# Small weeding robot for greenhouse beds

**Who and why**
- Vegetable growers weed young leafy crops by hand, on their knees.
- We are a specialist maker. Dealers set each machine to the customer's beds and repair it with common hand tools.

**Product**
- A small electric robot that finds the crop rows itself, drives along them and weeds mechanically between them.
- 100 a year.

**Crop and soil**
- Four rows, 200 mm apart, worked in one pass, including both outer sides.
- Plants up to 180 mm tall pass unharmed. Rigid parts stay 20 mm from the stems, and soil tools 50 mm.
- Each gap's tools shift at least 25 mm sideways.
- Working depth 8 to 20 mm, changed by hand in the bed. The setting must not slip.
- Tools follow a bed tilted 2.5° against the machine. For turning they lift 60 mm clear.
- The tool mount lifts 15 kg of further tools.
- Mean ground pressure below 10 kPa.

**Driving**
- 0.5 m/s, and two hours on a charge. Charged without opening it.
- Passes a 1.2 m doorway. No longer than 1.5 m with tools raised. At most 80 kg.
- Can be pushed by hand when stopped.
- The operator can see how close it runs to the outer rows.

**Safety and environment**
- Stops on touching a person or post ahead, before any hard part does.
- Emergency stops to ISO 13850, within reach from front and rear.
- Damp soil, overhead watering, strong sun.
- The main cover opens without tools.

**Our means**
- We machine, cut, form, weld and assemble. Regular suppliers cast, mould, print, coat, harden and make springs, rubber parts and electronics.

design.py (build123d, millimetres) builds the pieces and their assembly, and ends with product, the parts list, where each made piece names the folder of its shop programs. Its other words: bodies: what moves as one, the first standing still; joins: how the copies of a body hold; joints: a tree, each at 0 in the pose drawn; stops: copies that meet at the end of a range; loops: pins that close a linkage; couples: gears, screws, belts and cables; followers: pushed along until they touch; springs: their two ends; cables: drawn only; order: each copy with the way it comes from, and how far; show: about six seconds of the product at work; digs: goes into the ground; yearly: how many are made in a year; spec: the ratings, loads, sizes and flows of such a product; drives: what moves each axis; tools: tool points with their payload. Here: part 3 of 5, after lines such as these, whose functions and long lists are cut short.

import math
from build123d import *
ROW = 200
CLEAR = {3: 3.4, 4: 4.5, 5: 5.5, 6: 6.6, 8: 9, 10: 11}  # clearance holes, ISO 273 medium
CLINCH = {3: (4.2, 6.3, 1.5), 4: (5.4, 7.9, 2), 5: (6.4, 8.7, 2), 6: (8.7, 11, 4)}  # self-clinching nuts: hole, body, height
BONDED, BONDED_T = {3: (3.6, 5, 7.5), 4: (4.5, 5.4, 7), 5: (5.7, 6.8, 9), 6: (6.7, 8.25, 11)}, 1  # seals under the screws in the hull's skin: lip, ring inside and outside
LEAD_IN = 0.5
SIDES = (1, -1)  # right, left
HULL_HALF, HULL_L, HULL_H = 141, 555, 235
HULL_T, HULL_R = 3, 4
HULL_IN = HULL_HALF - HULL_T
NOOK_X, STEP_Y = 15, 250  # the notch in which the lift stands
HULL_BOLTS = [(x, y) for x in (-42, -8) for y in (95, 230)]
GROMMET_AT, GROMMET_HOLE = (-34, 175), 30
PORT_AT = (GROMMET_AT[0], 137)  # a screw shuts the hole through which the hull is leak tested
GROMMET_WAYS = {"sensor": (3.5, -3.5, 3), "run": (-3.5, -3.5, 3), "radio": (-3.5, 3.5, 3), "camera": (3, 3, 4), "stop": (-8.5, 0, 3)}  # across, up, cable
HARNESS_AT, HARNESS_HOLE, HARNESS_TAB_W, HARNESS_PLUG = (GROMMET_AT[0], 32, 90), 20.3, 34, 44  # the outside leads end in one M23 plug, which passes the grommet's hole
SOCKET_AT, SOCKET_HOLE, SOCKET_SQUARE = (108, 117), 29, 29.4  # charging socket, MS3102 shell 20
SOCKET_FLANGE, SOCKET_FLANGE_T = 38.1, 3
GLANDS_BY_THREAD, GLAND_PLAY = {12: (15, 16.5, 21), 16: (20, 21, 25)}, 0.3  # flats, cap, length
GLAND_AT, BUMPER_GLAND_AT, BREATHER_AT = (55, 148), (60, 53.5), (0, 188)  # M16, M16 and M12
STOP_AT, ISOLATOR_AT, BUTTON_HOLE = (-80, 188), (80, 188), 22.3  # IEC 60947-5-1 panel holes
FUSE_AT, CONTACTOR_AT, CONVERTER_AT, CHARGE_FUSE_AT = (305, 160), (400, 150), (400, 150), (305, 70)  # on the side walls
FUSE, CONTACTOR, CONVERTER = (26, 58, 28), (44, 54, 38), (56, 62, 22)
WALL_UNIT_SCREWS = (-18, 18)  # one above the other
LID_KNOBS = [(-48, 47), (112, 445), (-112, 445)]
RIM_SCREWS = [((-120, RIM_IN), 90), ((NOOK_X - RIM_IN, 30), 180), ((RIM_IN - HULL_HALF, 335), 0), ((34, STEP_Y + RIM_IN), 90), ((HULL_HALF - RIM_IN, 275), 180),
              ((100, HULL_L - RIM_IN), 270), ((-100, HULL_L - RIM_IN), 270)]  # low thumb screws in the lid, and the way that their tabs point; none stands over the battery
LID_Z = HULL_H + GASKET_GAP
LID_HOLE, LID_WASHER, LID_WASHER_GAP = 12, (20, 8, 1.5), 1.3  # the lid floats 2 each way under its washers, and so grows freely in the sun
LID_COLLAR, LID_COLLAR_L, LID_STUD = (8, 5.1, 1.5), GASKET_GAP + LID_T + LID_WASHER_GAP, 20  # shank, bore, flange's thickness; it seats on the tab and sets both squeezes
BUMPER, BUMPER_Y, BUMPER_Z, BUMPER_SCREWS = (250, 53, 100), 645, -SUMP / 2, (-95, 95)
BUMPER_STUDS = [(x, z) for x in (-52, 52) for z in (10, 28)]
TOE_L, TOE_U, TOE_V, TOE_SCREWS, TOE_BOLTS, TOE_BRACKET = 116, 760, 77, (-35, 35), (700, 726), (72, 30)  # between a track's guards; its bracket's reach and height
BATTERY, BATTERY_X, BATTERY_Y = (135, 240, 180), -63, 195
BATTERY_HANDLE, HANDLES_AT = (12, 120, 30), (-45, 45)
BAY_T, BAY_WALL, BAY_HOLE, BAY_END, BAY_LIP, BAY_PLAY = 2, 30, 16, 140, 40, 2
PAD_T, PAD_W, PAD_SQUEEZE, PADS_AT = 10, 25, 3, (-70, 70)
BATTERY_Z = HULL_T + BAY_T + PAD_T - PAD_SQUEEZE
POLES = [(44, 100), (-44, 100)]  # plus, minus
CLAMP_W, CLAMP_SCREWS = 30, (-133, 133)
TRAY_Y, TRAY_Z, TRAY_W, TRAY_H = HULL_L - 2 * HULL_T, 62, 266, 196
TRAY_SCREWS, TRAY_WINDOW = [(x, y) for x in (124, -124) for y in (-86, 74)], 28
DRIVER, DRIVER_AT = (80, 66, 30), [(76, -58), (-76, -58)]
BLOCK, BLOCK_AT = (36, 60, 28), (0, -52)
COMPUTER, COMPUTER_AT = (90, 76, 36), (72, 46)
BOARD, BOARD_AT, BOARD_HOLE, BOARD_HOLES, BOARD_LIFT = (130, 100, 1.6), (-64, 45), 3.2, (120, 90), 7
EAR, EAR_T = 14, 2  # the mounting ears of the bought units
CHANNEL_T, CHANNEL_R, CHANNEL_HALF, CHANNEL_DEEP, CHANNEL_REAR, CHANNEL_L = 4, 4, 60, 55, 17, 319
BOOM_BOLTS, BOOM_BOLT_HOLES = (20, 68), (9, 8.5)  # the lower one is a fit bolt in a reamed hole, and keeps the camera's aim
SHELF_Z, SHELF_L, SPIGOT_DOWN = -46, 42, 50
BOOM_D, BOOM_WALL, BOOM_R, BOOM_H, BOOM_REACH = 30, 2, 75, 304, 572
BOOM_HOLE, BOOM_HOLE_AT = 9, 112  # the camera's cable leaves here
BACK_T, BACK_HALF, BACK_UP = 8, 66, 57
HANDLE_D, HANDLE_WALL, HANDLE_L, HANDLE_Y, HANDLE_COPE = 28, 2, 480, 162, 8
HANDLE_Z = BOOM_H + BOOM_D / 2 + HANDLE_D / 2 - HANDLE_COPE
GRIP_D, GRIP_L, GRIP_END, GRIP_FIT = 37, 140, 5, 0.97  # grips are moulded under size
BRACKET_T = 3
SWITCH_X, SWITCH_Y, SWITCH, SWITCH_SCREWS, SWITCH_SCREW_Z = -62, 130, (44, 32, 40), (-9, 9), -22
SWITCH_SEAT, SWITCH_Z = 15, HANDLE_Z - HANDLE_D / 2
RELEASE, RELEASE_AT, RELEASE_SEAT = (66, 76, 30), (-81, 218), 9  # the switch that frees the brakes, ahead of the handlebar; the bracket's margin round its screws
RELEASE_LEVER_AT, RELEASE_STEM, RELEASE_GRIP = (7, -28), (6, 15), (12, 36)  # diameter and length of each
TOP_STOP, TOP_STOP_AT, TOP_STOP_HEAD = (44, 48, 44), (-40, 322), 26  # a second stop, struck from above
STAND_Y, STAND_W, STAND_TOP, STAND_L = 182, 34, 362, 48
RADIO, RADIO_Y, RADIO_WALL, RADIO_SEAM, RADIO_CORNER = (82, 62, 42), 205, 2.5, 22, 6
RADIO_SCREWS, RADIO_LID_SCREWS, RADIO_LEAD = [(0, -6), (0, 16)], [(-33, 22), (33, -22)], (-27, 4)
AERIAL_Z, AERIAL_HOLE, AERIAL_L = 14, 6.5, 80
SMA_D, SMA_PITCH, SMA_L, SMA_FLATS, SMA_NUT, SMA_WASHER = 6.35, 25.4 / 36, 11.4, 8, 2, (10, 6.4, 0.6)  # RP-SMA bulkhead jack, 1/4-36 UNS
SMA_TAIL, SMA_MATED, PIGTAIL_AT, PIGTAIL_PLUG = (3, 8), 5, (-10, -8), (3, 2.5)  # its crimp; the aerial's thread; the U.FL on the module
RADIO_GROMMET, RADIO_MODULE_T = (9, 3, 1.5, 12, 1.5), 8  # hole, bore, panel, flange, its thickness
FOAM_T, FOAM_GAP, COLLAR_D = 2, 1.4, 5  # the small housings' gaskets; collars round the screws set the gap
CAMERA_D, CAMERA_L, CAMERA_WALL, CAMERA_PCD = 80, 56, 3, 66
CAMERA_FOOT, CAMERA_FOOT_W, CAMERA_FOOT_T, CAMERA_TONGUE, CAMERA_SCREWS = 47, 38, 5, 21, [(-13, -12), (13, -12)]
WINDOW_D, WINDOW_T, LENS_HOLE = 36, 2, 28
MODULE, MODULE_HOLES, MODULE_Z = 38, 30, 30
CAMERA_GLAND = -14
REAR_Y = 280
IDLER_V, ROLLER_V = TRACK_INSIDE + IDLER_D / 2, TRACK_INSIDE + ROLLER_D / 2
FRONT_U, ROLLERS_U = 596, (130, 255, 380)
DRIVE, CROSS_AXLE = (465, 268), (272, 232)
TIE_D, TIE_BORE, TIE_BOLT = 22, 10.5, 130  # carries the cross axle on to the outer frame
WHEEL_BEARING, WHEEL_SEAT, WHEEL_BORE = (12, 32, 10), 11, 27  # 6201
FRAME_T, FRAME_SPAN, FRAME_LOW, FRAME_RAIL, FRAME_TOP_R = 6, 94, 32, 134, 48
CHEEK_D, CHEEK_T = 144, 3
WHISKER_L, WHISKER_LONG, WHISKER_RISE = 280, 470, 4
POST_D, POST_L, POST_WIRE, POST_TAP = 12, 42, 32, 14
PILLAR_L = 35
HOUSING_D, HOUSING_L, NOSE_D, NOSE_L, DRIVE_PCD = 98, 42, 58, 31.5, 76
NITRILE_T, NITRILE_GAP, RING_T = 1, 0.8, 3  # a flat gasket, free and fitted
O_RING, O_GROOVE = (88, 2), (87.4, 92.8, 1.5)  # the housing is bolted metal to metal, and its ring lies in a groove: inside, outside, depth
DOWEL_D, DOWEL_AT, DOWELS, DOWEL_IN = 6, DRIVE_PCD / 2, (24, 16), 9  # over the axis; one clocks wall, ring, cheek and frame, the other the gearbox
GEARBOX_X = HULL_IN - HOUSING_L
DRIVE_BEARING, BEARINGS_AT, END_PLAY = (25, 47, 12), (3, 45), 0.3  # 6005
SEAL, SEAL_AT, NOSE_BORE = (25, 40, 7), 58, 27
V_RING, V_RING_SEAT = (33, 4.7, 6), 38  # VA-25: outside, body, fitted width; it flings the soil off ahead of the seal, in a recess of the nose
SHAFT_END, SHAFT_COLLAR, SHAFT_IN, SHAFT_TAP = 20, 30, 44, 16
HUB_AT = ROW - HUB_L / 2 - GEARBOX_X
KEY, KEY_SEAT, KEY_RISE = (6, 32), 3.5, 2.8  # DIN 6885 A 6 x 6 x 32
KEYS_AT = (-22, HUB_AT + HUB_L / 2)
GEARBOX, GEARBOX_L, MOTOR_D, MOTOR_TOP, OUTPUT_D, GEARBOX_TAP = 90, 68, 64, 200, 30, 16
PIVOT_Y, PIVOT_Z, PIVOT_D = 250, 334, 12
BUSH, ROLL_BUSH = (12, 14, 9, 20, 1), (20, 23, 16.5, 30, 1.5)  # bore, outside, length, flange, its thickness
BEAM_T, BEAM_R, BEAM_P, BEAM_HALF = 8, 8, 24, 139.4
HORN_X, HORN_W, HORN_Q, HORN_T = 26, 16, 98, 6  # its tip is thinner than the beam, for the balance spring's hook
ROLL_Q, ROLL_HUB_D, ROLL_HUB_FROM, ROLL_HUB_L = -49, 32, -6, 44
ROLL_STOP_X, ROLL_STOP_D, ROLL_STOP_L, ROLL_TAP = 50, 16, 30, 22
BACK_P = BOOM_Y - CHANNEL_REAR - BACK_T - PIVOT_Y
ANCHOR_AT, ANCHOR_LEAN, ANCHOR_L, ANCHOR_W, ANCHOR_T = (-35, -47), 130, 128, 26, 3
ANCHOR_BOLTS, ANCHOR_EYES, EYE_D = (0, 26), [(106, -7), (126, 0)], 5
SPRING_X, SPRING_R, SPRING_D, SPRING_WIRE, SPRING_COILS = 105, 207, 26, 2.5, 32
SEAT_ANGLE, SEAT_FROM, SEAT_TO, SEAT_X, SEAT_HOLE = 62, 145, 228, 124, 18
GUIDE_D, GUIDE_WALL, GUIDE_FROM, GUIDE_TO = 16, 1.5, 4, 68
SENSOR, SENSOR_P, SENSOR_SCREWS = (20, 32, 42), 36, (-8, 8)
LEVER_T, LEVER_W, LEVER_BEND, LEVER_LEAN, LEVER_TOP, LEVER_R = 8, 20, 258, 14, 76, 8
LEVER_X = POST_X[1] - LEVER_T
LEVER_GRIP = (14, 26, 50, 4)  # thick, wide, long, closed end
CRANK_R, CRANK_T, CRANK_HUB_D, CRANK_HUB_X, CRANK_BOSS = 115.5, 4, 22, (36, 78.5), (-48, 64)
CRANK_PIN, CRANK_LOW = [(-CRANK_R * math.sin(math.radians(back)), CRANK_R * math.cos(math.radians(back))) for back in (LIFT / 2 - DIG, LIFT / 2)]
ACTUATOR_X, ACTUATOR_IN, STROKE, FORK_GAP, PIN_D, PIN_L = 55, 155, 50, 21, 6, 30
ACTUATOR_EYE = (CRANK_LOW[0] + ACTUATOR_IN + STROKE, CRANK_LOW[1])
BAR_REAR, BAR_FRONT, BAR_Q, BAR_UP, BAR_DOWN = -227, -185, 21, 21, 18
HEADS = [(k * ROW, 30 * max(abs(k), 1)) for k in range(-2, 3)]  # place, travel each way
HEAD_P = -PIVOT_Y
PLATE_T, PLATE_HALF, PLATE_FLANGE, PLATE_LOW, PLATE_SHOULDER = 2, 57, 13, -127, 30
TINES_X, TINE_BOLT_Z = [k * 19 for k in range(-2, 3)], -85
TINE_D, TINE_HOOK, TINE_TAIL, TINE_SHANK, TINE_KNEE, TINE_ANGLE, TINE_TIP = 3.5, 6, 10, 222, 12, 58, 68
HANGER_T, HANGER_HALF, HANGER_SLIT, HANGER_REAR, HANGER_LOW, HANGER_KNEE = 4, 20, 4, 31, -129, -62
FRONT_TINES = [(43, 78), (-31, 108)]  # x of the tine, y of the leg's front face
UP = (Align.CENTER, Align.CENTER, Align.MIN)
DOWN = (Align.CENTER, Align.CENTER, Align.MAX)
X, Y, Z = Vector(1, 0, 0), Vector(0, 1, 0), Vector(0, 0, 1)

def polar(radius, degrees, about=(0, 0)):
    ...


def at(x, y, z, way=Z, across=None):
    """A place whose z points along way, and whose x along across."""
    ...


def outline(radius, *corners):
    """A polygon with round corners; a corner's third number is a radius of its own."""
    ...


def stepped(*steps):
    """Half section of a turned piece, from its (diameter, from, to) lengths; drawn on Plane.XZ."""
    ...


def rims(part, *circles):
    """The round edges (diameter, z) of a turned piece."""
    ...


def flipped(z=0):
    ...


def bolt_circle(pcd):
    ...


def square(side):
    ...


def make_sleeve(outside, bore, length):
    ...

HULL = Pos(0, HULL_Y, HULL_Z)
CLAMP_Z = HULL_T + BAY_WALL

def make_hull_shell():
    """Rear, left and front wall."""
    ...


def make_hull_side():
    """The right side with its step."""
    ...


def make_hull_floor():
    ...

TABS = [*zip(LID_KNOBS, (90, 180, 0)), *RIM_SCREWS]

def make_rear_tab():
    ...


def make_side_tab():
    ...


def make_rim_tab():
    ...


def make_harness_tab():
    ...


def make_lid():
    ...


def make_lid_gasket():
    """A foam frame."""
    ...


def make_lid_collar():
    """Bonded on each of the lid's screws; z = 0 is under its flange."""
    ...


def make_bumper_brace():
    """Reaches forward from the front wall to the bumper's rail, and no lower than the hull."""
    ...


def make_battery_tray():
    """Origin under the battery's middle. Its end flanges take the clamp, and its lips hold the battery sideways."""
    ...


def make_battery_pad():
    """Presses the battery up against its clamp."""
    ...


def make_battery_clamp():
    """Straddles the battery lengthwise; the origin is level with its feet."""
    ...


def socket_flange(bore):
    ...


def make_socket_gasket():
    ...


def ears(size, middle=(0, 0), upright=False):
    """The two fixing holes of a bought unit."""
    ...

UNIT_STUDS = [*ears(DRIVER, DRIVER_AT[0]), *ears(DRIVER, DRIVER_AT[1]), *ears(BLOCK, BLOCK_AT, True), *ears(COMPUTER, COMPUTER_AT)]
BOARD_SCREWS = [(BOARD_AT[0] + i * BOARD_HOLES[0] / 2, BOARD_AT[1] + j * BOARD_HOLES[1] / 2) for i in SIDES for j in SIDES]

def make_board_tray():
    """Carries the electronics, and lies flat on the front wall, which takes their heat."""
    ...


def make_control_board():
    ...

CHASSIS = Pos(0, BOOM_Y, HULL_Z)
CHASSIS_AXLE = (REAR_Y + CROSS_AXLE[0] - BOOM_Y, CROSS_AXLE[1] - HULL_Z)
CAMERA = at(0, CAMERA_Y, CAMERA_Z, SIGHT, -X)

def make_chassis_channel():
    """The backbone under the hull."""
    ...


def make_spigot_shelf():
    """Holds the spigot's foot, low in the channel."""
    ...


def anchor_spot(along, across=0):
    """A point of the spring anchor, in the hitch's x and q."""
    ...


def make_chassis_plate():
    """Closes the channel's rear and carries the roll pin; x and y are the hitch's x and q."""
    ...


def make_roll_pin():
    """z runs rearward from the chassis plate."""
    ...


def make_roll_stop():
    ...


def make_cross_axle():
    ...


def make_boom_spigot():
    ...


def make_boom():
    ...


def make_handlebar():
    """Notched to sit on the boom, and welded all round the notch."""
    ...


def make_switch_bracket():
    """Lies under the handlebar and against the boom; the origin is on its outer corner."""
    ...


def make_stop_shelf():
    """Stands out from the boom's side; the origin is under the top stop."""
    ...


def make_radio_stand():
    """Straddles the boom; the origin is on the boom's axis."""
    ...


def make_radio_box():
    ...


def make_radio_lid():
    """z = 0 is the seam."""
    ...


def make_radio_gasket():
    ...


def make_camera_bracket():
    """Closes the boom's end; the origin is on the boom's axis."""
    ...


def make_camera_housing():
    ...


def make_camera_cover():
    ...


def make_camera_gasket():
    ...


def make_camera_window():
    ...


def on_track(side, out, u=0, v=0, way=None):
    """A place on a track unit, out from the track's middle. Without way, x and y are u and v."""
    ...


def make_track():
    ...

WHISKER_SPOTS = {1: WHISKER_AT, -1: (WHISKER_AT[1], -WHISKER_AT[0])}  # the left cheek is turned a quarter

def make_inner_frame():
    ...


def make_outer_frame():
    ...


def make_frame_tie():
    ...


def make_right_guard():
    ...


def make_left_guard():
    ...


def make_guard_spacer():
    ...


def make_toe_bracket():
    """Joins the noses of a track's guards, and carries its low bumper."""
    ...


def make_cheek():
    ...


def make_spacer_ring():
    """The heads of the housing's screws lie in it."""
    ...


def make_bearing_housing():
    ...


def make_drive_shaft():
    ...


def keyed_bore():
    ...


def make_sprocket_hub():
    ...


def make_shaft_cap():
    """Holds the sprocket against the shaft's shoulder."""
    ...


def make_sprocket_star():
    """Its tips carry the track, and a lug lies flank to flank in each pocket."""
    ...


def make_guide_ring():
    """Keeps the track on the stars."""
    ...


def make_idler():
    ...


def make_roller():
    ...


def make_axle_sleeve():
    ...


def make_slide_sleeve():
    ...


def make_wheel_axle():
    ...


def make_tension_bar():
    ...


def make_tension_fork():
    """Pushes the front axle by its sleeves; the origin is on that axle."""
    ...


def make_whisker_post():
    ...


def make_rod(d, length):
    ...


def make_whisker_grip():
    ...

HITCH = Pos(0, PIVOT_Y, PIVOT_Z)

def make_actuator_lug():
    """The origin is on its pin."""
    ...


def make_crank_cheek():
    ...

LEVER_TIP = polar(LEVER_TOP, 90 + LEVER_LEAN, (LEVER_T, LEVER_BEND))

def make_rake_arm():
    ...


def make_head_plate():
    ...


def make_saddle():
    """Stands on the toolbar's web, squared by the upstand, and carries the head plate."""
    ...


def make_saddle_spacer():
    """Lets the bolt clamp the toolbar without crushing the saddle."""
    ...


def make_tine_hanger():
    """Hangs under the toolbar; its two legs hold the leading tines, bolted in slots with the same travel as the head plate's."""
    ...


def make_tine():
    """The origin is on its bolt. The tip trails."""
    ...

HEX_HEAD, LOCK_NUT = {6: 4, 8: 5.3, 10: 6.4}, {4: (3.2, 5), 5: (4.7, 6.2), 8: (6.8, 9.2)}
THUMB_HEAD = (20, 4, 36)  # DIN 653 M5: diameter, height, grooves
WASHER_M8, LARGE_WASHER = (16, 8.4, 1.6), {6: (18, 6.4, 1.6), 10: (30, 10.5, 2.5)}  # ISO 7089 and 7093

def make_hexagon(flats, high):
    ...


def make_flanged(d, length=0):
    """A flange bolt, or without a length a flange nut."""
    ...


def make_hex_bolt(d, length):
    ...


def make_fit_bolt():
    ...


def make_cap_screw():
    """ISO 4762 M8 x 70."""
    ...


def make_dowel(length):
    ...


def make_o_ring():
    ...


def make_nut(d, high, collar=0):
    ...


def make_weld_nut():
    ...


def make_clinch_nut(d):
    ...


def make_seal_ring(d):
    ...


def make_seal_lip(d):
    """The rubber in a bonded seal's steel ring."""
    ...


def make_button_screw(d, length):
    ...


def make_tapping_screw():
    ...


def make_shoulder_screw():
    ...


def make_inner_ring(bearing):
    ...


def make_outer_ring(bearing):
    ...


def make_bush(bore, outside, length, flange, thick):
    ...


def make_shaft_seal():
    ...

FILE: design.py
def make_v_ring():
    """Stretched over the shaft; z = 0 is the face that its lip wipes."""
    outside, body, wide = V_RING
    bore, rim, heel, pressed = DRIVE_BEARING[0] / 2 - 0.4, outside / 2, wide - body, 0.2
    with BuildPart() as ring:
        with BuildSketch(Plane.XZ):
            Polygon((bore, wide), (bore, heel), (rim, -pressed), (rim + 0.4, 0.5), (bore + 1.3, heel + 0.8), (rim, heel + 1.2), (rim - 1, wide), align=None)
        revolve(axis=Axis.Z)
    return ring.part


def make_key():
    with BuildPart() as key:
        with BuildSketch():
            SlotOverall(KEY[1], KEY[0])
        extrude(amount=KEY[0])
    return key.part


def make_gland(d):
    flats, cap, length = GLANDS_BY_THREAD[d]
    with BuildPart() as gland:
        add(make_hexagon(flats, 5))
        with BuildSketch(Plane.XZ):
            add(stepped((d, -8, 7), (cap, 7, length)))
        revolve(axis=Axis.Z)
        fillet(rims(gland, (cap, length)), 4)
        Hole(5.5 / 2)
    return gland.part


def make_breather():
    with BuildPart() as breather:
        add(make_hexagon(17, 4))
        with BuildSketch(Plane.XZ):
            add(stepped((12, -8, 4), (16, 4, 8)))
        revolve(axis=Axis.Z)
        fillet(rims(breather, (16, 8)), 2)
    return breather.part


def make_grommet():
    with BuildPart() as grommet:
        with BuildSketch(Plane.XZ):
            add(stepped((38, -HULL_T - 2.5, -HULL_T), (GROMMET_HOLE, -HULL_T, 0), (38, 0, 2.5)))
        revolve(axis=Axis.Z)
        fillet(rims(grommet, (38, 2.5), (38, -HULL_T - 2.5)), 1.5)
        with Locations((0, 0, 2.5), (0, 0, -HULL_T - 2.5)):
            Cylinder(26 / 2, 4, mode=Mode.SUBTRACT)
        for across, up, d in GROMMET_WAYS.values():  # the skin grips and seals each cable
            with Locations((across, up)):
                Hole(d / 2)
    return grommet.part


def make_radio_grommet():
    hole, bore, panel, flange, thick = RADIO_GROMMET
    with BuildPart() as grommet:
        with BuildSketch(Plane.XZ):
            add(stepped((flange, -panel - thick, -panel), (hole, -panel, 0), (flange, 0, thick)))
        revolve(axis=Axis.Z)
        Hole(bore / 2)
    return grommet.part


def make_boom_grommet():
    with BuildPart() as grommet:
        with BuildSketch(Plane.XZ):
            add(stepped((11.5, -5, -3.5), (BOOM_HOLE, -3.5, 0), (13, 0, 1.5)))
        revolve(axis=Axis.Z)
        fillet(rims(grommet, (13, 1.5), (11.5, -5)), 1)
        Hole(5.5 / 2)
    return grommet.part


def make_lid_knob():
    with BuildPart() as knob:
        with BuildSketch(Plane.XZ):
            add(stepped((5, -LID_STUD, 0), (12, 0, 7), (25, 7, 16)))
        revolve(axis=Axis.Z)
        fillet(rims(knob, (25, 16)), 3)
        with PolarLocations(15, 7):
            Hole(4.2)
    return knob.part


def make_thumb_screw():
    head, high, grooves = THUMB_HEAD
    with BuildPart() as screw:
        with BuildSketch(Plane.XZ):
            add(stepped((5, -LID_STUD, 0), (head, 0, high)))
        revolve(axis=Axis.Z)
        chamfer(rims(screw, (5, -LID_STUD), (head, high)), LEAD_IN)
        with PolarLocations(head / 2, grooves):  # straight knurl
            Box(0.6, 0.6, high, rotation=(0, 0, 45), align=UP, mode=Mode.SUBTRACT)
    return screw.part


# ---------------------------------------------------------------- bought units


def make_gearmotor_case():
    """The motor, its brake and its encoder stand along x."""
    with BuildPart() as case:
        with BuildSketch():
            RectangleRounded(GEARBOX, GEARBOX, 10)
        extrude(amount=-GEARBOX_L)
        Cylinder(DRIVE_BEARING[1] / 2 - 0.05, BEARINGS_AT[0], align=UP)  # pilot, which also holds the outer ring
        with Locations((0, 0, BEARINGS_AT[0])):
            CounterBoreHole(OUTPUT_D / 2 + 0.1, SEAL[1] / 2, BEARINGS_AT[0], SHAFT_IN + 9)
        with Locations(*bolt_circle(DRIVE_PCD)):
            Hole(8 / 2, GEARBOX_TAP)
        with Locations((DOWEL_AT, 0)):
            Hole(DOWEL_D / 2 + 0.05, DOWEL_IN)
        with Locations(at(GEARBOX / 2, 0, -GEARBOX_L / 2, X)):
            Cylinder(MOTOR_D / 2, 100, align=UP)  # motor
            Cylinder(MOTOR_D / 2 - 3, 135, align=UP)  # brake
            Cylinder(MOTOR_D / 2 - 9, MOTOR_TOP - GEARBOX / 2, align=UP)  # encoder
        with Locations(at(MOTOR_TOP - 30, 0, 4 - GEARBOX_L, X)):  # the brake's hand release
            Cylinder(3, 40, align=UP)
    return case.part


def make_gearmotor_output():
    with BuildPart() as output:
        with BuildSketch():
            Circle(OUTPUT_D / 2)
            add(keyed_bore(), mode=Mode.SUBTRACT)
        extrude(amount=-SHAFT_IN - 5.9)
    return output.part


def make_battery():
    with BuildPart() as battery:
        Box(*BATTERY, align=UP)
        fillet(battery.edges().filter_by(Axis.Z), 6)
        with Locations(*[(x, y, BATTERY[2]) for x, y in POLES]):
            Cylinder(9, 12, align=UP)
        thick, long, high = BATTERY_HANDLE
        with BuildSketch(*[Plane.YZ.shift_origin((0, 0, BATTERY[2])).offset(x) for x in HANDLES_AT]):  # handles
            add(outline(12, (-long / 2, 0, 0), (long / 2, 0, 0), (long / 2, high), (-long / 2, high)))
            add(outline(6, (8 - long / 2, 0, 0), (long / 2 - 8, 0, 0), (long / 2 - 8, high - 6), (8 - long / 2, high - 6)), mode=Mode.SUBTRACT)
        extrude(amount=thick / 2, both=True)
    return battery.part


def make_tray_unit(size, upright=False, fins=0):
    """A cased unit with two ears."""
    wide, high, deep = size
    with BuildPart() as unit:
        Box(*size, align=UP)
        fillet(unit.edges().filter_by(Axis.Z), 3)
        Box(*((2 * EAR, high + 2 * EAR) if upright else (wide + 2 * EAR, 2 * EAR)), EAR_T, align=UP)
        with Locations(*ears(size, upright=upright)):
            Hole(CLEAR[4] / 2)
        if fins:
            with Locations((0, 0, deep)), GridLocations(8, 0, fins, 1):
                Box(4, high / 2, 10, mode=Mode.SUBTRACT)
    return unit.part


def make_wall_unit(wide, high, deep):
    """A unit with two tapped holes in its foot."""
    with BuildPart() as unit:
        Box(wide, high, deep, align=UP)
        fillet(unit.edges().filter_by(Axis.Z), 4)
        chamfer(unit.faces().sort_by(Axis.Z)[-1].edges(), 2)
        with Locations(*[(0, k) for k in WALL_UNIT_SCREWS]):
            Hole(4 / 2, 9)
    return unit.part


def make_top_stop():
    foot, top = TOP_STOP[2], TOP_STOP[2] + TOP_STOP_HEAD
    with BuildPart() as stop:
        add(make_wall_unit(*TOP_STOP))
        with BuildSketch(Plane.XZ):
            add(stepped((29.5, foot, foot + 6), (18, foot + 6, foot + 12), (40, foot + 12, top)))
        revolve(axis=Axis.Z)
        fillet(rims(stop, (40, top)), 9)
    return stop.part


def make_panel_head(mushroom):
    """The front of the stop button or of the isolator."""
    with BuildPart() as head:
        with BuildSketch(Plane.XZ):
            add(stepped((22, -13, 0), (29.5, 0, 11), *([(18, 11, 20), (40, 20, 39)] if mushroom else [])))
        revolve(axis=Axis.Z)
        if mushroom:
            fillet(rims(head, (40, 39)), 9)
        else:
            Box(9, 28, 26, align=UP)
    return head.part


def make_panel_contacts():
    """The block that screws on behind the panel."""
    with BuildPart() as contacts:
        with Locations((0, 0, -HULL_T)):
            Cylinder(29 / 2, 12, align=DOWN)
        with Locations((0, 0, -15)):
            Box(30, 38, 32, align=DOWN)
        Hole(22 / 2, 14)
    return contacts.part


def make_bumper(wide, screws):
    """z = 0 is the back of its rail."""
    _, high, deep = BUMPER
    with BuildPart() as bumper:
        with BuildSketch(Plane.YZ):
            add(outline(high / 2 - 2, (-high / 2, 0, 0), (high / 2, 0, 0), (high / 2, deep), (-high / 2, deep)))
        extrude(amount=wide / 2, both=True)
        with Locations(*[(x, 0) for x in screws]):
            Hole(6 / 2, 11)
    return bumper.part


def make_harness_socket():
    """z = 0 is the panel."""
    with BuildPart() as socket:
        with BuildSketch(Plane.XZ):
            add(stepped((20, -14, 0), (27, 0, 3), (23, 3, 16)))
        revolve(axis=Axis.Z)
        chamfer(rims(socket, (20, -14), (23, 16)), LEAD_IN)
    return socket.part


def make_harness_plug():
    """In its socket's coordinates."""
    with BuildPart() as plug:
        with BuildSketch(Plane.XZ):
            add(stepped((26, 5, 24), (24, 24, HARNESS_PLUG)))
            add(stepped((23, 5, 16)), mode=Mode.SUBTRACT)
        revolve(axis=Axis.Z)
        chamfer(rims(plug, (26, 24), (24, HARNESS_PLUG)), LEAD_IN)
    return plug.part


def make_charging_socket():
    with BuildPart() as socket:
        with BuildSketch():
            add(socket_flange(SOCKET_HOLE - 1))
        extrude(amount=SOCKET_FLANGE_T)
        with BuildSketch(Plane.XZ):  # rear shell, coupling and screw cap
            add(stepped((SOCKET_HOLE - 0.5, -18, SOCKET_FLANGE_T), (31.8, SOCKET_FLANGE_T, 14), (34, 14, 40), (31, 40, 54), (27, 54, 68)))
        revolve(axis=Axis.Z)
        chamfer(rims(socket, (34, 40), (27, 68)), 1)
    return socket.part


def make_handle_grip():
    """z = 0 is the handlebar's end."""
    with BuildPart() as grip:
        with Locations((0, 0, GRIP_END)):
            Cylinder(GRIP_D / 2, GRIP_L, align=DOWN)
        fillet(rims(grip, (GRIP_D, GRIP_END)), 5)
        with Locations((0, 0, GRIP_END - GRIP_L + 4)):
            Cylinder(GRIP_D / 2 + 1, 8)
        with BuildSketch(*[Plane.XY.offset(-z) for z in (6, 12, 18, 24, GRIP_L - GRIP_END - 10)]):  # rings
            Circle(GRIP_D / 2 + 2)
            Circle(GRIP_D / 2 - 1, mode=Mode.SUBTRACT)
        extrude(amount=2, mode=Mode.SUBTRACT)
        Cylinder(GRIP_FIT * HANDLE_D / 2, GRIP_L, align=DOWN, mode=Mode.SUBTRACT)
    return grip.part


def make_lever_grip():
    """z = 0 is the lever's end."""
    thick, wide, long, end = LEVER_GRIP
    with BuildPart() as grip:
        with Locations((0, 0, end)):
            Box(thick, wide, long, align=DOWN)
        fillet(grip.edges().filter_by(lambda e: e.center().Z > end - long + 1), 4)
        Box(GRIP_FIT * LEVER_T, GRIP_FIT * LEVER_W, long, align=DOWN, mode=Mode.SUBTRACT)
    return grip.part


def make_run_switch():
    """z runs outward from its bracket; the origin is between its screws."""
    long, wide, high = SWITCH
    with BuildPart() as switch:
        with Locations((0, high / 2 - 10)):
            Box(wide, high, long, align=UP)
        fillet(switch.edges().filter_by(Axis.Z), 4)
        with Locations(at(-wide / 2, high / 2 - 10, long / 2, -X)):  # run button
            Cylinder(11, 4, align=UP)
            Cylinder(8, 8, align=UP)
        with Locations(*[(k, 0, long) for k in SWITCH_SCREWS]):
            CounterBoreHole(CLEAR[4] / 2, 4.2, long - SWITCH_SEAT)
    return switch.part


def make_release_switch():
    wide, long, high = RELEASE
    with BuildPart() as switch:
        Box(*RELEASE, align=UP)
        fillet(switch.edges().filter_by(Axis.Z), 6)
        fillet(switch.faces().sort_by(Axis.Z)[-1].edges(), 3)
        with BuildSketch(Plane.XY.offset(high)):  # a sunk panel ahead of the lever
            with Locations((0, long / 8)):
                RectangleRounded(wide - 16, long / 2, 4)
        extrude(amount=-1, mode=Mode.SUBTRACT)
        with Locations((*RELEASE_LEVER_AT, high)):
            Hole(RELEASE_STEM[0] / 2, RELEASE_STEM[0])
        with Locations(*[(0, k) for k in WALL_UNIT_SCREWS]):
            Hole(4 / 2, 9)
    return switch.part


def make_release_lever():
    """z = 0 is the top of its case."""
    (stem, neck), (grip, length) = RELEASE_STEM, RELEASE_GRIP
    with BuildPart() as lever:
        with BuildSketch(Plane.XZ):
            add(stepped((stem, -stem, neck), (grip, neck, neck + length)))
        revolve(axis=Axis.Z)
        chamfer(rims(lever, (grip, neck), (grip, neck + length)), LEAD_IN)
    return lever.part


def make_radio_module():
    with BuildPart() as module:
        with Locations((0, 5)):
            Box(40, 38, RADIO_MODULE_T, align=UP)
        with Locations((RADIO_LEAD[0] + 2, RADIO_LEAD[1], RADIO_MODULE_T)):  # its socket stands over the box's grommet
            Box(12, 10, 6, align=DOWN)
        with Locations((*PIGTAIL_AT, RADIO_MODULE_T)):
            Cylinder(PIGTAIL_PLUG[0] / 2, PIGTAIL_PLUG[1], align=UP)
        with Locations(*RADIO_SCREWS):
            Hole(CLEAR[4] / 2)
    return module.part


def make_aerial_jack():
    """z = 0 is the inside of the box's wall, and z runs outward."""
    with BuildPart() as jack:
        with Locations(flipped()):
            add(make_hexagon(SMA_FLATS, SMA_NUT))
        with BuildSketch(Plane.XZ):
            add(stepped((SMA_TAIL[0], -SMA_TAIL[1], 0), (SMA_D, 0, SMA_L)))
        revolve(axis=Axis.Z)
    return jack.part


def make_aerial_nut():
    with BuildPart() as nut:
        add(make_hexagon(SMA_FLATS, SMA_NUT))
        Hole(SMA_D / 2)
    return nut.part


def make_aerial():
    """In its jack's coordinates."""
    mouth, end = SMA_L - SMA_MATED, RADIO_WALL + AERIAL_L
    with BuildPart() as aerial:
        with BuildSketch(Plane.XZ):
            add(stepped((10, mouth, end - 52), (7, end - 52, end)))
        revolve(axis=Axis.Z)
        fillet(rims(aerial, (7, end)), 3)
        with Locations(flipped(mouth)):
            Hole(SMA_D / 2, SMA_MATED)
    return aerial.part


def make_camera_module():
    """z = 0 is the front of its board."""
    with BuildPart() as module:
        Box(MODULE, MODULE, 1.6, align=DOWN)
        Box(16, 16, 6, align=DOWN)
        Box(17, 17, 8, align=UP)
        Cylinder(7, 22, align=UP)
        with Locations(*square(MODULE_HOLES)):
            Hole(3.2 / 2)
    return module.part


def make_lift_sensor():
    with BuildPart() as sensor:
        Box(*SENSOR, align=UP)
        fillet(sensor.edges().filter_by(lambda e: e.center().Z > 1), 2)
        with Locations(*[(0, k) for k in SENSOR_SCREWS]):
            Hole(4 / 2, 9)
    return sensor.part


def make_actuator_case():
    """The origin is on its rear pin, which lies along y; the motor is at -x."""
    eye, tube, motor, gears = FORK_GAP - 1, 33, 38, (14, 44)
    with BuildPart() as case:
        with BuildSketch(Plane.XY.offset(gears[0])):
            with Locations((-motor / 2, 0)):
                SlotCenterToCenter(motor, motor + 6)
        extrude(amount=gears[1] - gears[0])
        fillet(case.edges().group_by(Axis.Z)[0] + case.edges().group_by(Axis.Z)[-1], 2.5)
        with BuildSketch(Plane.XZ):
            add(outline(eye / 2 - 1, (-eye / 2, gears[0], 0), (-eye / 2, -eye / 2), (eye / 2, -eye / 2), (eye / 2, gears[0], 0)))
            Circle(PIN_D / 2 + 0.1, mode=Mode.SUBTRACT)
        extrude(amount=eye / 2, both=True)
        with Locations((-motor, 0, gears[1])):
            Cylinder(motor / 2 - 2, 58, align=UP)
        with Locations((0, 0, gears[1])):
            Cylinder(tube / 2, ACTUATOR_IN - 17 - gears[1], align=UP)
            Cylinder(eye / 2 + 0.1, ACTUATOR_IN, align=UP, mode=Mode.SUBTRACT)
    return case.part


def make_actuator_rod():
    """The origin is on its pin."""
    eye = FORK_GAP - 1
    with BuildPart() as rod:
        with Locations((0, 0, eye / 2)):
            Cylinder(eye / 2, ACTUATOR_IN + eye / 2 - 44, align=DOWN)
        chamfer(rod.edges().group_by(Axis.Z)[-1], 2)
        with Locations(at(0, 0, 0, Y)):
            Hole(PIN_D / 2 + 0.1)
    return rod.part


COIL_R = (SPRING_D - SPRING_WIRE) / 2
COIL_ENDS = (math.degrees(math.asin((BAR_Q + SPRING_WIRE / 2) / (SPRING_R - COIL_R))), SEAT_ANGLE - math.degrees(SPRING_WIRE / 2 / (SPRING_R - COIL_R)))


def make_float_spring():
    """As it sits on its curved guide; the origin is on the lift pivot."""
    first, last = COIL_ENDS
    closed, points = math.degrees((SPRING_WIRE + 0.3) / (SPRING_R - COIL_R)), []
    for k in range(8 * SPRING_COILS + 1):
        turn = k / 8
        free = min(max(turn - 1, 0), SPRING_COILS - 2)
        rise = first + closed * (turn - free) + (last - first - 2 * closed) * free / (SPRING_COILS - 2)
        inward, aside = polar(COIL_R, 360 * turn)
        points.append((aside, *polar(SPRING_R - inward, 180 - rise)))
    with BuildPart() as spring:
        with BuildLine():
            coil = Spline(*points)
        with BuildSketch(Plane(coil @ 0, z_dir=coil % 0)):
            Circle(SPRING_WIRE / 2)
        sweep(path=coil, is_frenet=True)
    return spring.part


BALANCE_FROM = Vector(anchor_spot(*ANCHOR_EYES[0])[0], PIVOT_Y + BACK_P - ANCHOR_T / 2, PIVOT_Z + anchor_spot(*ANCHOR_EYES[0])[1])
BALANCE_TO = Vector(HORN_X, PIVOT_Y + BEAM_P + HORN_T / 2, PIVOT_Z + HORN_Q)

def make_balance_spring():
    """z runs from eye to eye, and the hooks lie in the xz plane. Fitted, it pulls 33 N, which holds the hitch level."""
    length, radius, wire, coils, hook, seated = (BALANCE_TO - BALANCE_FROM).length, 5.5, 2, 50, 14, 0.8
    with BuildPart() as spring:
        with BuildLine():
            coil = Helix((length - 2 * hook) / coils, length - 2 * hook, radius, center=(0, 0, hook))
        with BuildSketch(Plane(coil @ 0, z_dir=coil % 0)):
            Circle(wire / 2)
        sweep(path=coil, is_frenet=True)
        for end, eye, way in ((0, 0, 1), (1, length, -1)):
            middle = eye + way * (seated + radius)
            with BuildLine() as path:
                leg = Spline(coil @ end, (radius, -way * wire * 1.5, eye + way * (hook - 2 * wire)), (radius, 0, middle), tangents=((coil % end) * -way, -way * Z))
                ThreePointArc(leg @ 1, (0, 0, eye + way * seated), (-radius, 0, middle))
            with BuildSketch(Plane(leg @ 0, z_dir=leg % 0)):
                Circle(wire / 2)
            sweep(path=path.wire())
    return spring.part


# ---------------------------------------------------------------- places

TRAY = HULL * at(0, TRAY_Y, TRAY_Z, -Y)
BAY = HULL * Pos(BATTERY_X, BATTERY_Y, 0)
RADIO_BOX = CHASSIS * Pos(0, RADIO_Y, STAND_TOP)
RUN_SWITCH = CHASSIS * at(SWITCH_X, SWITCH_Y, SWITCH_Z + SWITCH_SCREW_Z, -X, -Y)
ON_BRACKET = CHASSIS * Pos(*RELEASE_AT, SWITCH_Z)
JACK = RADIO_BOX * at(RADIO_WALL - RADIO[0] / 2, 0, AERIAL_Z, -X)
ON_SHELF = CHASSIS * Pos(*TOP_STOP_AT, BOOM_H + BRACKET_T / 2)
SOCKET = HULL * at(SOCKET_AT[0], STEP_Y - NITRILE_GAP, SOCKET_AT[1], -Y)
RADIO_LID, COVER = RADIO_BOX * Pos(0, 0, RADIO_SEAM + FOAM_GAP), CAMERA * Pos(0, 0, -FOAM_GAP)
GLANDS = [HULL * at(GLAND_AT[0], STEP_Y, GLAND_AT[1], -Y), HULL * at(BUMPER_GLAND_AT[0], HULL_L, BUMPER_GLAND_AT[1], Y)]
ON_COVER, BREATHER, HARNESS = COVER * at(0, CAMERA_GLAND, 0, -Z), HULL * at(BREATHER_AT[0], HULL_L, BREATHER_AT[1], Y), HULL * Pos(*HARNESS_AT)
PORT = HULL * at(PORT_AT[0], 0, PORT_AT[1], -Y)
RAIL, TOE_RAILS = HULL * at(0, BUMPER_Y, BUMPER_Z, Y), [on_track(s, 0, TOE_U, TOE_V, Y) for s in SIDES]
ON_FRONT = [HULL * at(x, HULL_L, z, Y) for x, z in BUMPER_STUDS]
PANEL = [HULL * at(x, HULL_L, z, Y) for x, z in (STOP_AT, ISOLATOR_AT)]
WALL_UNITS = [HULL * at(side * HULL_IN, y, z, -side * X) for side, (y, z) in ((1, FUSE_AT), (1, CONTACTOR_AT), (1, CHARGE_FUSE_AT), (-1, CONVERTER_AT))]
PULL = (Vector(0, *ACTUATOR_EYE) - Vector(0, *CRANK_PIN)).normalized()
ACTUATOR = HITCH * at(ACTUATOR_X, *ACTUATOR_EYE, -PULL, X.cross(PULL))
ON_LID = [HULL * Pos(*spot, HULL_H + LID_COLLAR_L) for spot, _ in TABS]
ON_FLOOR = [HULL * Pos(x, y, HULL_T) for x, y in HULL_BOLTS]
ON_CLAMP = [BAY * Pos(0, y, CLAMP_Z) for y in CLAMP_SCREWS]
ON_TRAY = [TRAY * Pos(x, y) * flipped(-2 * HULL_T) for x, y in TRAY_SCREWS]
ON_WALLS = [place * Pos(0, k) * flipped(-HULL_T) for place in WALL_UNITS for k in WALL_UNIT_SCREWS]
ON_SOCKET = [SOCKET * Pos(x, y, SOCKET_FLANGE_T) for x, y in square(SOCKET_SQUARE)]
ON_FOOT = [CAMERA * at(x, CAMERA_FOOT_T - CAMERA_FOOT, z, Y) for x, z in CAMERA_SCREWS]
ANCHOR = HITCH * at(ANCHOR_AT[0], BACK_P, ANCHOR_AT[1], -Y, Vector(polar(1, ANCHOR_LEAN)[0], 0, polar(1, ANCHOR_LEAN)[1]))
GUIDE_WAY = Vector(0, *polar(1, 90 - GUIDE_TO))
GUIDE_TIP = HITCH * at(SPRING_X, *polar(SPRING_R, 180 - GUIDE_TO), GUIDE_WAY, X)
FRONT_WHEEL = (FRONT_U, IDLER_V)
WHEELS = [(0, IDLER_V), FRONT_WHEEL, *[(u, ROLLER_V) for u in ROLLERS_U]]
FIXED_WHEELS = [wheel for wheel in WHEELS if wheel != FRONT_WHEEL]
PILLAR_SPOTS = {1: 3, -1: 1}  # the cheek bolt next to the whisker
FORK_X = [ACTUATOR_X - FORK_GAP / 2 - CRANK_T, ACTUATOR_X + FORK_GAP / 2]
ON_HEADS = [HITCH * Pos(x, HEAD_P, BAR_Q) for x, _ in HEADS]
TINE_SEATS = [*[(x + TINE_HOOK, 0, PLATE_T) for x in TINES_X], *[(x + TINE_HOOK, y, HANGER_T) for x, y in FRONT_TINES]]  # x, y, sheet
WHISKER_WAYS = {1: -Z, -1: Vector(0, *polar(1, 180 - WHISKER_RISE))}
CHEEK_OUT = FRAME_SPAN / 2 + FRAME_T


def on_drive(side, z):
    """A place on a drive's axis; x is up."""
    return at(side * (GEARBOX_X + z), REAR_Y + DRIVE[0], DRIVE[1], side * X, Z)


def upright(side, out, thick, u=0, v=0):
    """The place of a flat piece that lies from out to out + thick on a track unit."""
    return on_track(side, out + (thick if side < 0 else 0), u, v)


def both_ends(side, out, u, v):
    """Two places that face away from a track's middle."""
    return [on_track(side, k * out, u, v, k * side * X) for k in SIDES]


def on_cheek(side, k):
    """On an outer cheek, at one of its four bolts."""
    return on_track(side, CHEEK_OUT + CHEEK_T, *DRIVE, side * X) * Pos(*bolt_circle(DRIVE_PCD)[k])


def on_whisker(side, out=0):
    u, v = WHISKER_SPOTS[side]
    return at(side * (ROW + CHEEK_OUT + CHEEK_T + out), REAR_Y + DRIVE[0] + u, DRIVE[1] + v, side * X, WHISKER_WAYS[side])


def along_whisker(side, z):
    return on_whisker(side, POST_WIRE) * at(z, 0, 0, X)


if __name__ == "__main__":
    side_tab, rim_tab, track, cheek, ring, o_ring = make_side_tab(), make_rim_tab(), make_track(), make_cheek(), make_spacer_ring(), make_o_ring()
    inner_frame, outer_frame, right_guard, left_guard = make_inner_frame(), make_outer_frame(), make_right_guard(), make_left_guard()
    housing, shaft, hub, star, key, seal = make_bearing_housing(), make_drive_shaft(), make_sprocket_hub(), make_sprocket_star(), make_key(), make_shaft_seal()
    gearmotor, output, cap = make_gearmotor_case(), make_gearmotor_output(), make_shaft_cap()
    guide_ring, v_ring, tie, toe_bracket, toe_bumper = make_guide_ring(), make_v_ring(), make_frame_tie(), make_toe_bracket(), make_bumper(TOE_L, TOE_SCREWS)
    idler, roller, axle, tension_bar, fork = make_idler(), make_roller(), make_wheel_axle(), make_tension_bar(), make_tension_fork()
    axle_sleeve, slide_sleeve, guard_spacer, saddle_spacer = make_axle_sleeve(), make_slide_sleeve(), make_guard_spacer(), make_saddle_spacer()
    whisker_post, whisker_grip, lug, crank_cheek, arm = make_whisker_post(), make_whisker_grip(), make_actuator_lug(), make_crank_cheek(), make_rake_arm()
    head_plate, saddle, hanger, tine = make_head_plate(), make_saddle(), make_tine_hanger(), make_tine()
    drive_inner, drive_outer, wheel_inner, wheel_outer = (make(b) for b in (DRIVE_BEARING, WHEEL_BEARING) for make in (make_inner_ring, make_outer_ring))
    bush, roll_bush, grip, knob, driver = make_bush(*BUSH), make_bush(*ROLL_BUSH), make_handle_grip(), make_lid_knob(), make_tray_unit(DRIVER, fins=7)
    flange = {size: make_flanged(*size) for size in ((6, 10), (6, 12), (6, 16), (6, 20), (8, 16), (8, 20), (8, 40), (8, 45), (10, TIE_BOLT), (6, 0), (8, 0))}
    hexagon = {size: make_hex_bolt(*size) for size in ((6, 16), (8, 20), (8, 80), (10, 20))}
    button = {size: make_button_screw(*size) for size in ((3, 8), (3, 10), (4, 10), (4, 16), (4, 20), (5, 10), (5, 12), (6, 10), (6, 12))}
    washer = {d: make_sleeve(*size) for d, size in LARGE_WASHER.items()}
    lock_nut = {d: make_nut(d, *size) for d, size in LOCK_NUT.items()}
    clinch, seal_ring, seal_lip = ({d: make(d) for d in CLINCH} for make in (make_clinch_nut, make_seal_ring, make_seal_lip))
    weld_nut, boom_grommet, pad, lid_washer, sealed = make_weld_nut(), make_boom_grommet(), make_battery_pad(), make_sleeve(*LID_WASHER), Pos(0, 0, BONDED_T)
    tapping, shoulder, gland, standoff = make_tapping_screw(), make_shoulder_screw(), make_gland(16), make_sleeve(CLINCH[3][0], 3, HULL_T + BOARD_LIFT)
    cap_screw, plain_washer, pillar, collar, fuse = make_cap_screw(), make_sleeve(*WASHER_M8), make_nut(8, PILLAR_L), make_lid_collar(), make_wall_unit(*FUSE)
    thumb_screw, on_collar = make_thumb_screw(), Pos(0, 0, LID_COLLAR[2])
    thin_nut, stud, dowel = {d: make_nut(d, 5) for d in (12, 16, 20)}, {d: make_rod(d, length) for d, length in ((4, 12), (6, 16))}, [make_dowel(length) for length in DOWELS]
    lever_end = at(LEVER_X + LEVER_TIP[0], 0, LEVER_TIP[1], Vector(polar(1, 90 + LEVER_LEAN)[0], 0, polar(1, 90 + LEVER_LEAN)[1]), Vector(polar(1, LEVER_LEAN)[0], 0, polar(1, LEVER_LEAN)[1]))
    pull = BALANCE_TO - BALANCE_FROM

    assembly = Compound(children=[
        CHASSIS * make_chassis_channel(),  # Chassis channel-1
        HITCH * at(0, BACK_P, 0, -Y) * make_chassis_plate(),  # Chassis plate-1
        HITCH * at(0, BACK_P, ROLL_Q, -Y) * make_roll_pin(),  # Roll pin-1
        HITCH * at(ROLL_STOP_X, BACK_P + BACK_T - 1, ROLL_Q, -Y) * make_roll_stop(),  # Roll stop-1
        CHASSIS * at(0, *CHASSIS_AXLE, X) * make_cross_axle(),  # Cross axle-1
        CHASSIS * Pos(0, 0, SHELF_Z) * make_spigot_shelf(),  # Spigot shelf-1
        CHASSIS * make_boom_spigot(),  # Boom spigot-1
        CHASSIS * make_boom(),  # Boom-1
        CHASSIS * at(-BOOM_D / 2, 0, BOOM_BOLTS[0], -X) * make_fit_bolt(),  # Fit bolt-1
        CHASSIS * at(BOOM_D / 2, 0, BOOM_BOLTS[0], X) * plain_washer,  # Fit washer-1
        CHASSIS * at(BOOM_D / 2 + WASHER_M8[2], 0, BOOM_BOLTS[0], X) * lock_nut[8],  # Fit nut-1
        CHASSIS * at(-BOOM_D / 2, 0, BOOM_BOLTS[1], -X) * flange[8, 40],  # Boom bolt-1
        CHASSIS * at(BOOM_D / 2, 0, BOOM_BOLTS[1], X) * flange[8, 0],  # Boom nut-1
        CHASSIS * at(0, HANDLE_Y, HANDLE_Z, X) * make_handlebar(),  # Handlebar-1
        *[CHASSIS * at(s * HANDLE_L / 2, HANDLE_Y, HANDLE_Z, s * X) * grip for s in SIDES],  # Grip
        CHASSIS * Pos(SWITCH_X, SWITCH_Y, SWITCH_Z) * make_switch_bracket(),  # Switch bracket-1
        RUN_SWITCH * make_run_switch(),  # Run switch-1
        *[RUN_SWITCH * Pos(k, 0, SWITCH_SEAT) * button[4, 20] for k in SWITCH_SCREWS],  # Switch screw
        *[RUN_SWITCH * Pos(k, 0) * flipped(-BRACKET_T) * clinch[4] for k in SWITCH_SCREWS],  # Switch nut
        ON_BRACKET * make_release_switch(),  # Release switch-1
        ON_BRACKET * Pos(*RELEASE_LEVER_AT, RELEASE[2]) * make_release_lever(),  # Release lever-1
        *[ON_BRACKET * Pos(0, k) * flipped(-BRACKET_T) * button[4, 10] for k in WALL_UNIT_SCREWS],  # Release screw
        ON_SHELF * make_stop_shelf(),  # Stop shelf-1
        ON_SHELF * make_top_stop(),  # Top stop-1
        *[ON_SHELF * Pos(0, k) * flipped(-BRACKET_T) * button[4, 10] for k in WALL_UNIT_SCREWS],  # Stop screw
        CHASSIS * Pos(0, STAND_Y, BOOM_H) * make_radio_stand(),  # Radio stand-1
        RADIO_BOX * make_radio_box(),  # Radio box-1
        RADIO_BOX * Pos(*RADIO_LEAD, RADIO_WALL) * make_radio_grommet(),  # Radio grommet-1
        RADIO_LID * make_radio_lid(),  # Radio lid-1
        RADIO_LID * make_radio_gasket(),  # Radio gasket-1
        RADIO_BOX * Pos(0, 0, RADIO_WALL) * make_radio_module(),  # Radio module-1
        *[RADIO_BOX * Pos(x, y, RADIO_WALL + RADIO_MODULE_T) * button[4, 16] for x, y in RADIO_SCREWS],  # Radio screw
        *[RADIO_BOX * Pos(x, y) * flipped(-BRACKET_T) * clinch[4] for x, y in RADIO_SCREWS],  # Radio nut
        *[RADIO_LID * Pos(x, y, 3) * tapping for x, y in RADIO_LID_SCREWS],  # Radio lid screw
        JACK * make_aerial_jack(),  # Aerial jack-1
        JACK * make_aerial(),  # Aerial-1
        JACK * Pos(0, 0, RADIO_WALL) * make_sleeve(*SMA_WASHER),  # Aerial washer-1
        JACK * Pos(0, 0, RADIO_WALL + SMA_WASHER[2]) * make_aerial_nut(),  # Aerial nut-1
        CHASSIS * Pos(0, BOOM_REACH, BOOM_H) * make_camera_bracket(),  # Camera bracket-1
        *[CHASSIS * place * boom_grommet for place in (Pos(0, BOOM_HOLE_AT, BOOM_H + BOOM_D / 2), at(0, BOOM_REACH + BRACKET_T, BOOM_H, Y))],  # Boom grommet
        CAMERA * make_camera_housing(),  # Camera housing-1
        COVER * make_camera_cover(),  # Camera cover-1
        COVER * Pos(0, 0, CAMERA_WALL) * make_camera_gasket(),  # Camera gasket-1
        CAMERA * Pos(0, 0, CAMERA_L - WINDOW_T) * make_camera_window(),  # Camera window-1
        CAMERA * Pos(0, 0, MODULE_Z) * make_camera_module(),  # Camera module-1
        *[CAMERA * Pos(x, y) * flipped(MODULE_Z - 1.6) * tapping for x, y in square(MODULE_HOLES)[::2]],  # Module screw
        *[COVER * Pos(x, y) * flipped() * tapping for x, y in bolt_circle(CAMERA_PCD)],  # Cover screw
        *[place * button[4, 10] for place in ON_FOOT],  # Camera screw
        *[place * flipped(-CAMERA_FOOT_T - BRACKET_T) * clinch[4] for place in ON_FOOT],  # Camera nut
        ON_COVER * make_gland(12),  # Camera gland-1
        ON_COVER * flipped(-CAMERA_WALL) * thin_nut[12],  # Camera gland nut-1

        HULL * make_hull_shell(),  # Hull shell-1
        HULL * make_hull_side(),  # Hull side-1
        HULL * make_hull_floor(),  # Hull floor-1
        HULL * Location((*TABS[0][0], HULL_H), TABS[0][1]) * make_rear_tab(),  # Rear tab-1
        *[HULL * Location((*spot, HULL_H), turn) * side_tab for spot, turn in TABS[1:3]],  # Side tab
        *[HULL * Location((*spot, HULL_H), turn) * rim_tab for spot, turn in RIM_SCREWS],  # Rim tab
        HARNESS * Rot(0, 0, 90) * make_harness_tab(),  # Harness tab-1
        HULL * Pos(0, 0, LID_Z) * make_lid(),  # Lid-1
        HULL * Pos(0, 0, LID_Z) * make_lid_gasket(),  # Lid gasket-1
        *[place * collar for place in ON_LID],  # Lid collar
        *[HULL * Pos(*spot) * flipped(HULL_H - HULL_T) * clinch[5] for spot, _ in TABS],  # Lid nut
        *[place * flipped() * lid_washer for place in ON_LID],  # Lid washer
        *[place * on_collar * knob for place in ON_LID[:len(LID_KNOBS)]],  # Lid knob
        *[place * on_collar * thumb_screw for place in ON_LID[len(LID_KNOBS):]],  # Rim screw
        BAY * Pos(0, 0, HULL_T) * make_battery_tray(),  # Battery tray-1
        *[place * seal_ring[6] for place in ON_FLOOR],  # Floor seal ring
        *[place * seal_lip[6] for place in ON_FLOOR],  # Floor seal lip
        *[place * sealed * flange[6, 16] for place in ON_FLOOR],  # Hull bolt
        *[HULL * Pos(x, y) * flipped(-CHANNEL_T) * flange[6, 0] for x, y in HULL_BOLTS],  # Hull nut
        *[BAY * Pos(0, y, HULL_T + BAY_T) * pad for y in PADS_AT],  # Battery pad
        BAY * Pos(0, 0, BATTERY_Z) * make_battery(),  # Battery-1
        BAY * Pos(0, 0, CLAMP_Z) * make_battery_clamp(),  # Battery clamp-1
        *[place * flipped(-BAY_T) * clinch[5] for place in ON_CLAMP],  # Clamp nut
        *[place * Pos(0, 0, BAY_T) * button[5, 10] for place in ON_CLAMP],  # Clamp screw
        TRAY * make_board_tray(),  # Board tray-1
        *[place * flipped(-2 * HULL_T) * clinch[5] for place in ON_TRAY],  # Tray nut
        *[place * seal_ring[5] for place in ON_TRAY],  # Tray seal ring
        *[place * seal_lip[5] for place in ON_TRAY],  # Tray seal lip
        *[place * sealed * button[5, 10] for place in ON_TRAY],  # Tray screw
        *[TRAY * Pos(*spot) * driver for spot in DRIVER_AT],  # Motor driver
        TRAY * Pos(*BLOCK_AT) * make_tray_unit(BLOCK, upright=True),  # Distribution block-1
        TRAY * Pos(*COMPUTER_AT) * make_tray_unit(COMPUTER, fins=9),  # Vision computer-1
        *[TRAY * Pos(x, y, -HULL_T) * stud[4] for x, y in UNIT_STUDS],  # Unit stud
        *[TRAY * Pos(x, y, EAR_T) * lock_nut[4] for x, y in UNIT_STUDS],  # Unit nut
        *[TRAY * Pos(x, y, -HULL_T) * standoff for x, y in BOARD_SCREWS],  # Board standoff
        TRAY * Pos(*BOARD_AT, BOARD_LIFT) * make_control_board(),  # Control board-1
        *[TRAY * Pos(x, y, BOARD_LIFT + BOARD[2]) * button[3, 8] for x, y in BOARD_SCREWS],  # Board screw
        WALL_UNITS[0] * fuse,  # Main fuse-1
        WALL_UNITS[1] * make_wall_unit(*CONTACTOR),  # Contactor-1
        WALL_UNITS[2] * fuse,  # Charge fuse-1
        WALL_UNITS[3] * make_wall_unit(*CONVERTER),  # Converter-1
        *[place * seal_ring[4] for place in ON_WALLS],  # Wall seal ring
        *[place * seal_lip[4] for place in ON_WALLS],  # Wall seal lip
        *[place * sealed * button[4, 10] for place in ON_WALLS],  # Wall screw
        PANEL[0] * make_panel_head(True),  # Stop button-1
        PANEL[0] * make_panel_contacts(),  # Stop contacts-1
        PANEL[1] * make_panel_head(False),  # Isolator knob-1
        PANEL[1] * make_panel_contacts(),  # Isolator contacts-1
        *[place * Pos(0, 0, -HULL_T) * stud[6] for place in ON_FRONT],  # Brace stud
        HULL * make_bumper_brace(),  # Bumper brace-1
        *[place * Pos(0, 0, HULL_T) * flange[6, 0] for place in ON_FRONT],  # Brace nut
        RAIL * make_bumper(BUMPER[0], BUMPER_SCREWS),  # Bumper-1
        *[RAIL * Pos(x, 0) * flipped(-HULL_T) * flange[6, 12] for x in BUMPER_SCREWS],  # Bumper screw
        *[place * gland for place in GLANDS],  # Gland
        *[place * flipped(-HULL_T) * thin_nut[16] for place in GLANDS],  # Gland nut
        BREATHER * make_breather(),  # Breather-1
        BREATHER * flipped(-HULL_T) * thin_nut[12],  # Breather nut-1
        SOCKET * make_charging_socket(),  # Charging socket-1
        SOCKET * flipped() * make_socket_gasket(),  # Socket gasket-1
        *[place * flipped(-SOCKET_FLANGE_T - NITRILE_GAP - HULL_T) * clinch[3] for place in ON_SOCKET],  # Socket nut
        *[place * seal_ring[3] for place in ON_SOCKET],  # Socket seal ring
        *[place * seal_lip[3] for place in ON_SOCKET],  # Socket seal lip
        *[place * sealed * button[3, 10] for place in ON_SOCKET],  # Socket screw
        HULL * at(GROMMET_AT[0], 0, GROMMET_AT[1], -Y) * make_grommet(),  # Grommet-1
        PORT * seal_ring[5],  # Port seal ring-1
        PORT * seal_lip[5],  # Port seal lip-1
        PORT * sealed * button[5, 12],  # Port screw-1
        PORT * flipped(-HULL_T) * lock_nut[5],  # Port nut-1
        HARNESS * make_harness_socket(),  # Harness socket-1
        HARNESS * flipped(-HULL_T) * thin_nut[20],  # Harness nut-1
        HARNESS * make_harness_plug(),  # Harness plug-1

        *[on_drive(s, 0) * gearmotor for s in SIDES],  # Gearmotor case
        *[on_drive(s, 0) * output for s in SIDES],  # Gearmotor output
        *[on_drive(s, 0) * housing for s in SIDES],  # Bearing housing
        *[on_drive(s, 0) * shaft for s in SIDES],  # Drive shaft
        *[on_drive(s, z) * drive_inner for s in SIDES for z in BEARINGS_AT],  # Drive inner ring
        *[on_drive(s, z) * drive_outer for s in SIDES for z in BEARINGS_AT],  # Drive outer ring
        *[on_drive(s, SEAL_AT) * seal for s in SIDES],  # Shaft seal
        *[on_drive(s, HUB_AT - V_RING[2]) * v_ring for s in SIDES],  # Dirt seal
        *[on_drive(s, z) * at(SHAFT_END / 2 - KEY_SEAT, 0, 0, X, Z) * key for s in SIDES for z in KEYS_AT],  # Key
        *[on_drive(s, HOUSING_L - O_GROOVE[2] / 2) * o_ring for s in SIDES],  # Housing seal
        *[on_drive(s, HOUSING_L - DOWEL_IN) * Pos(DOWEL_AT, 0) * dowel[0] for s in SIDES],  # Frame dowel
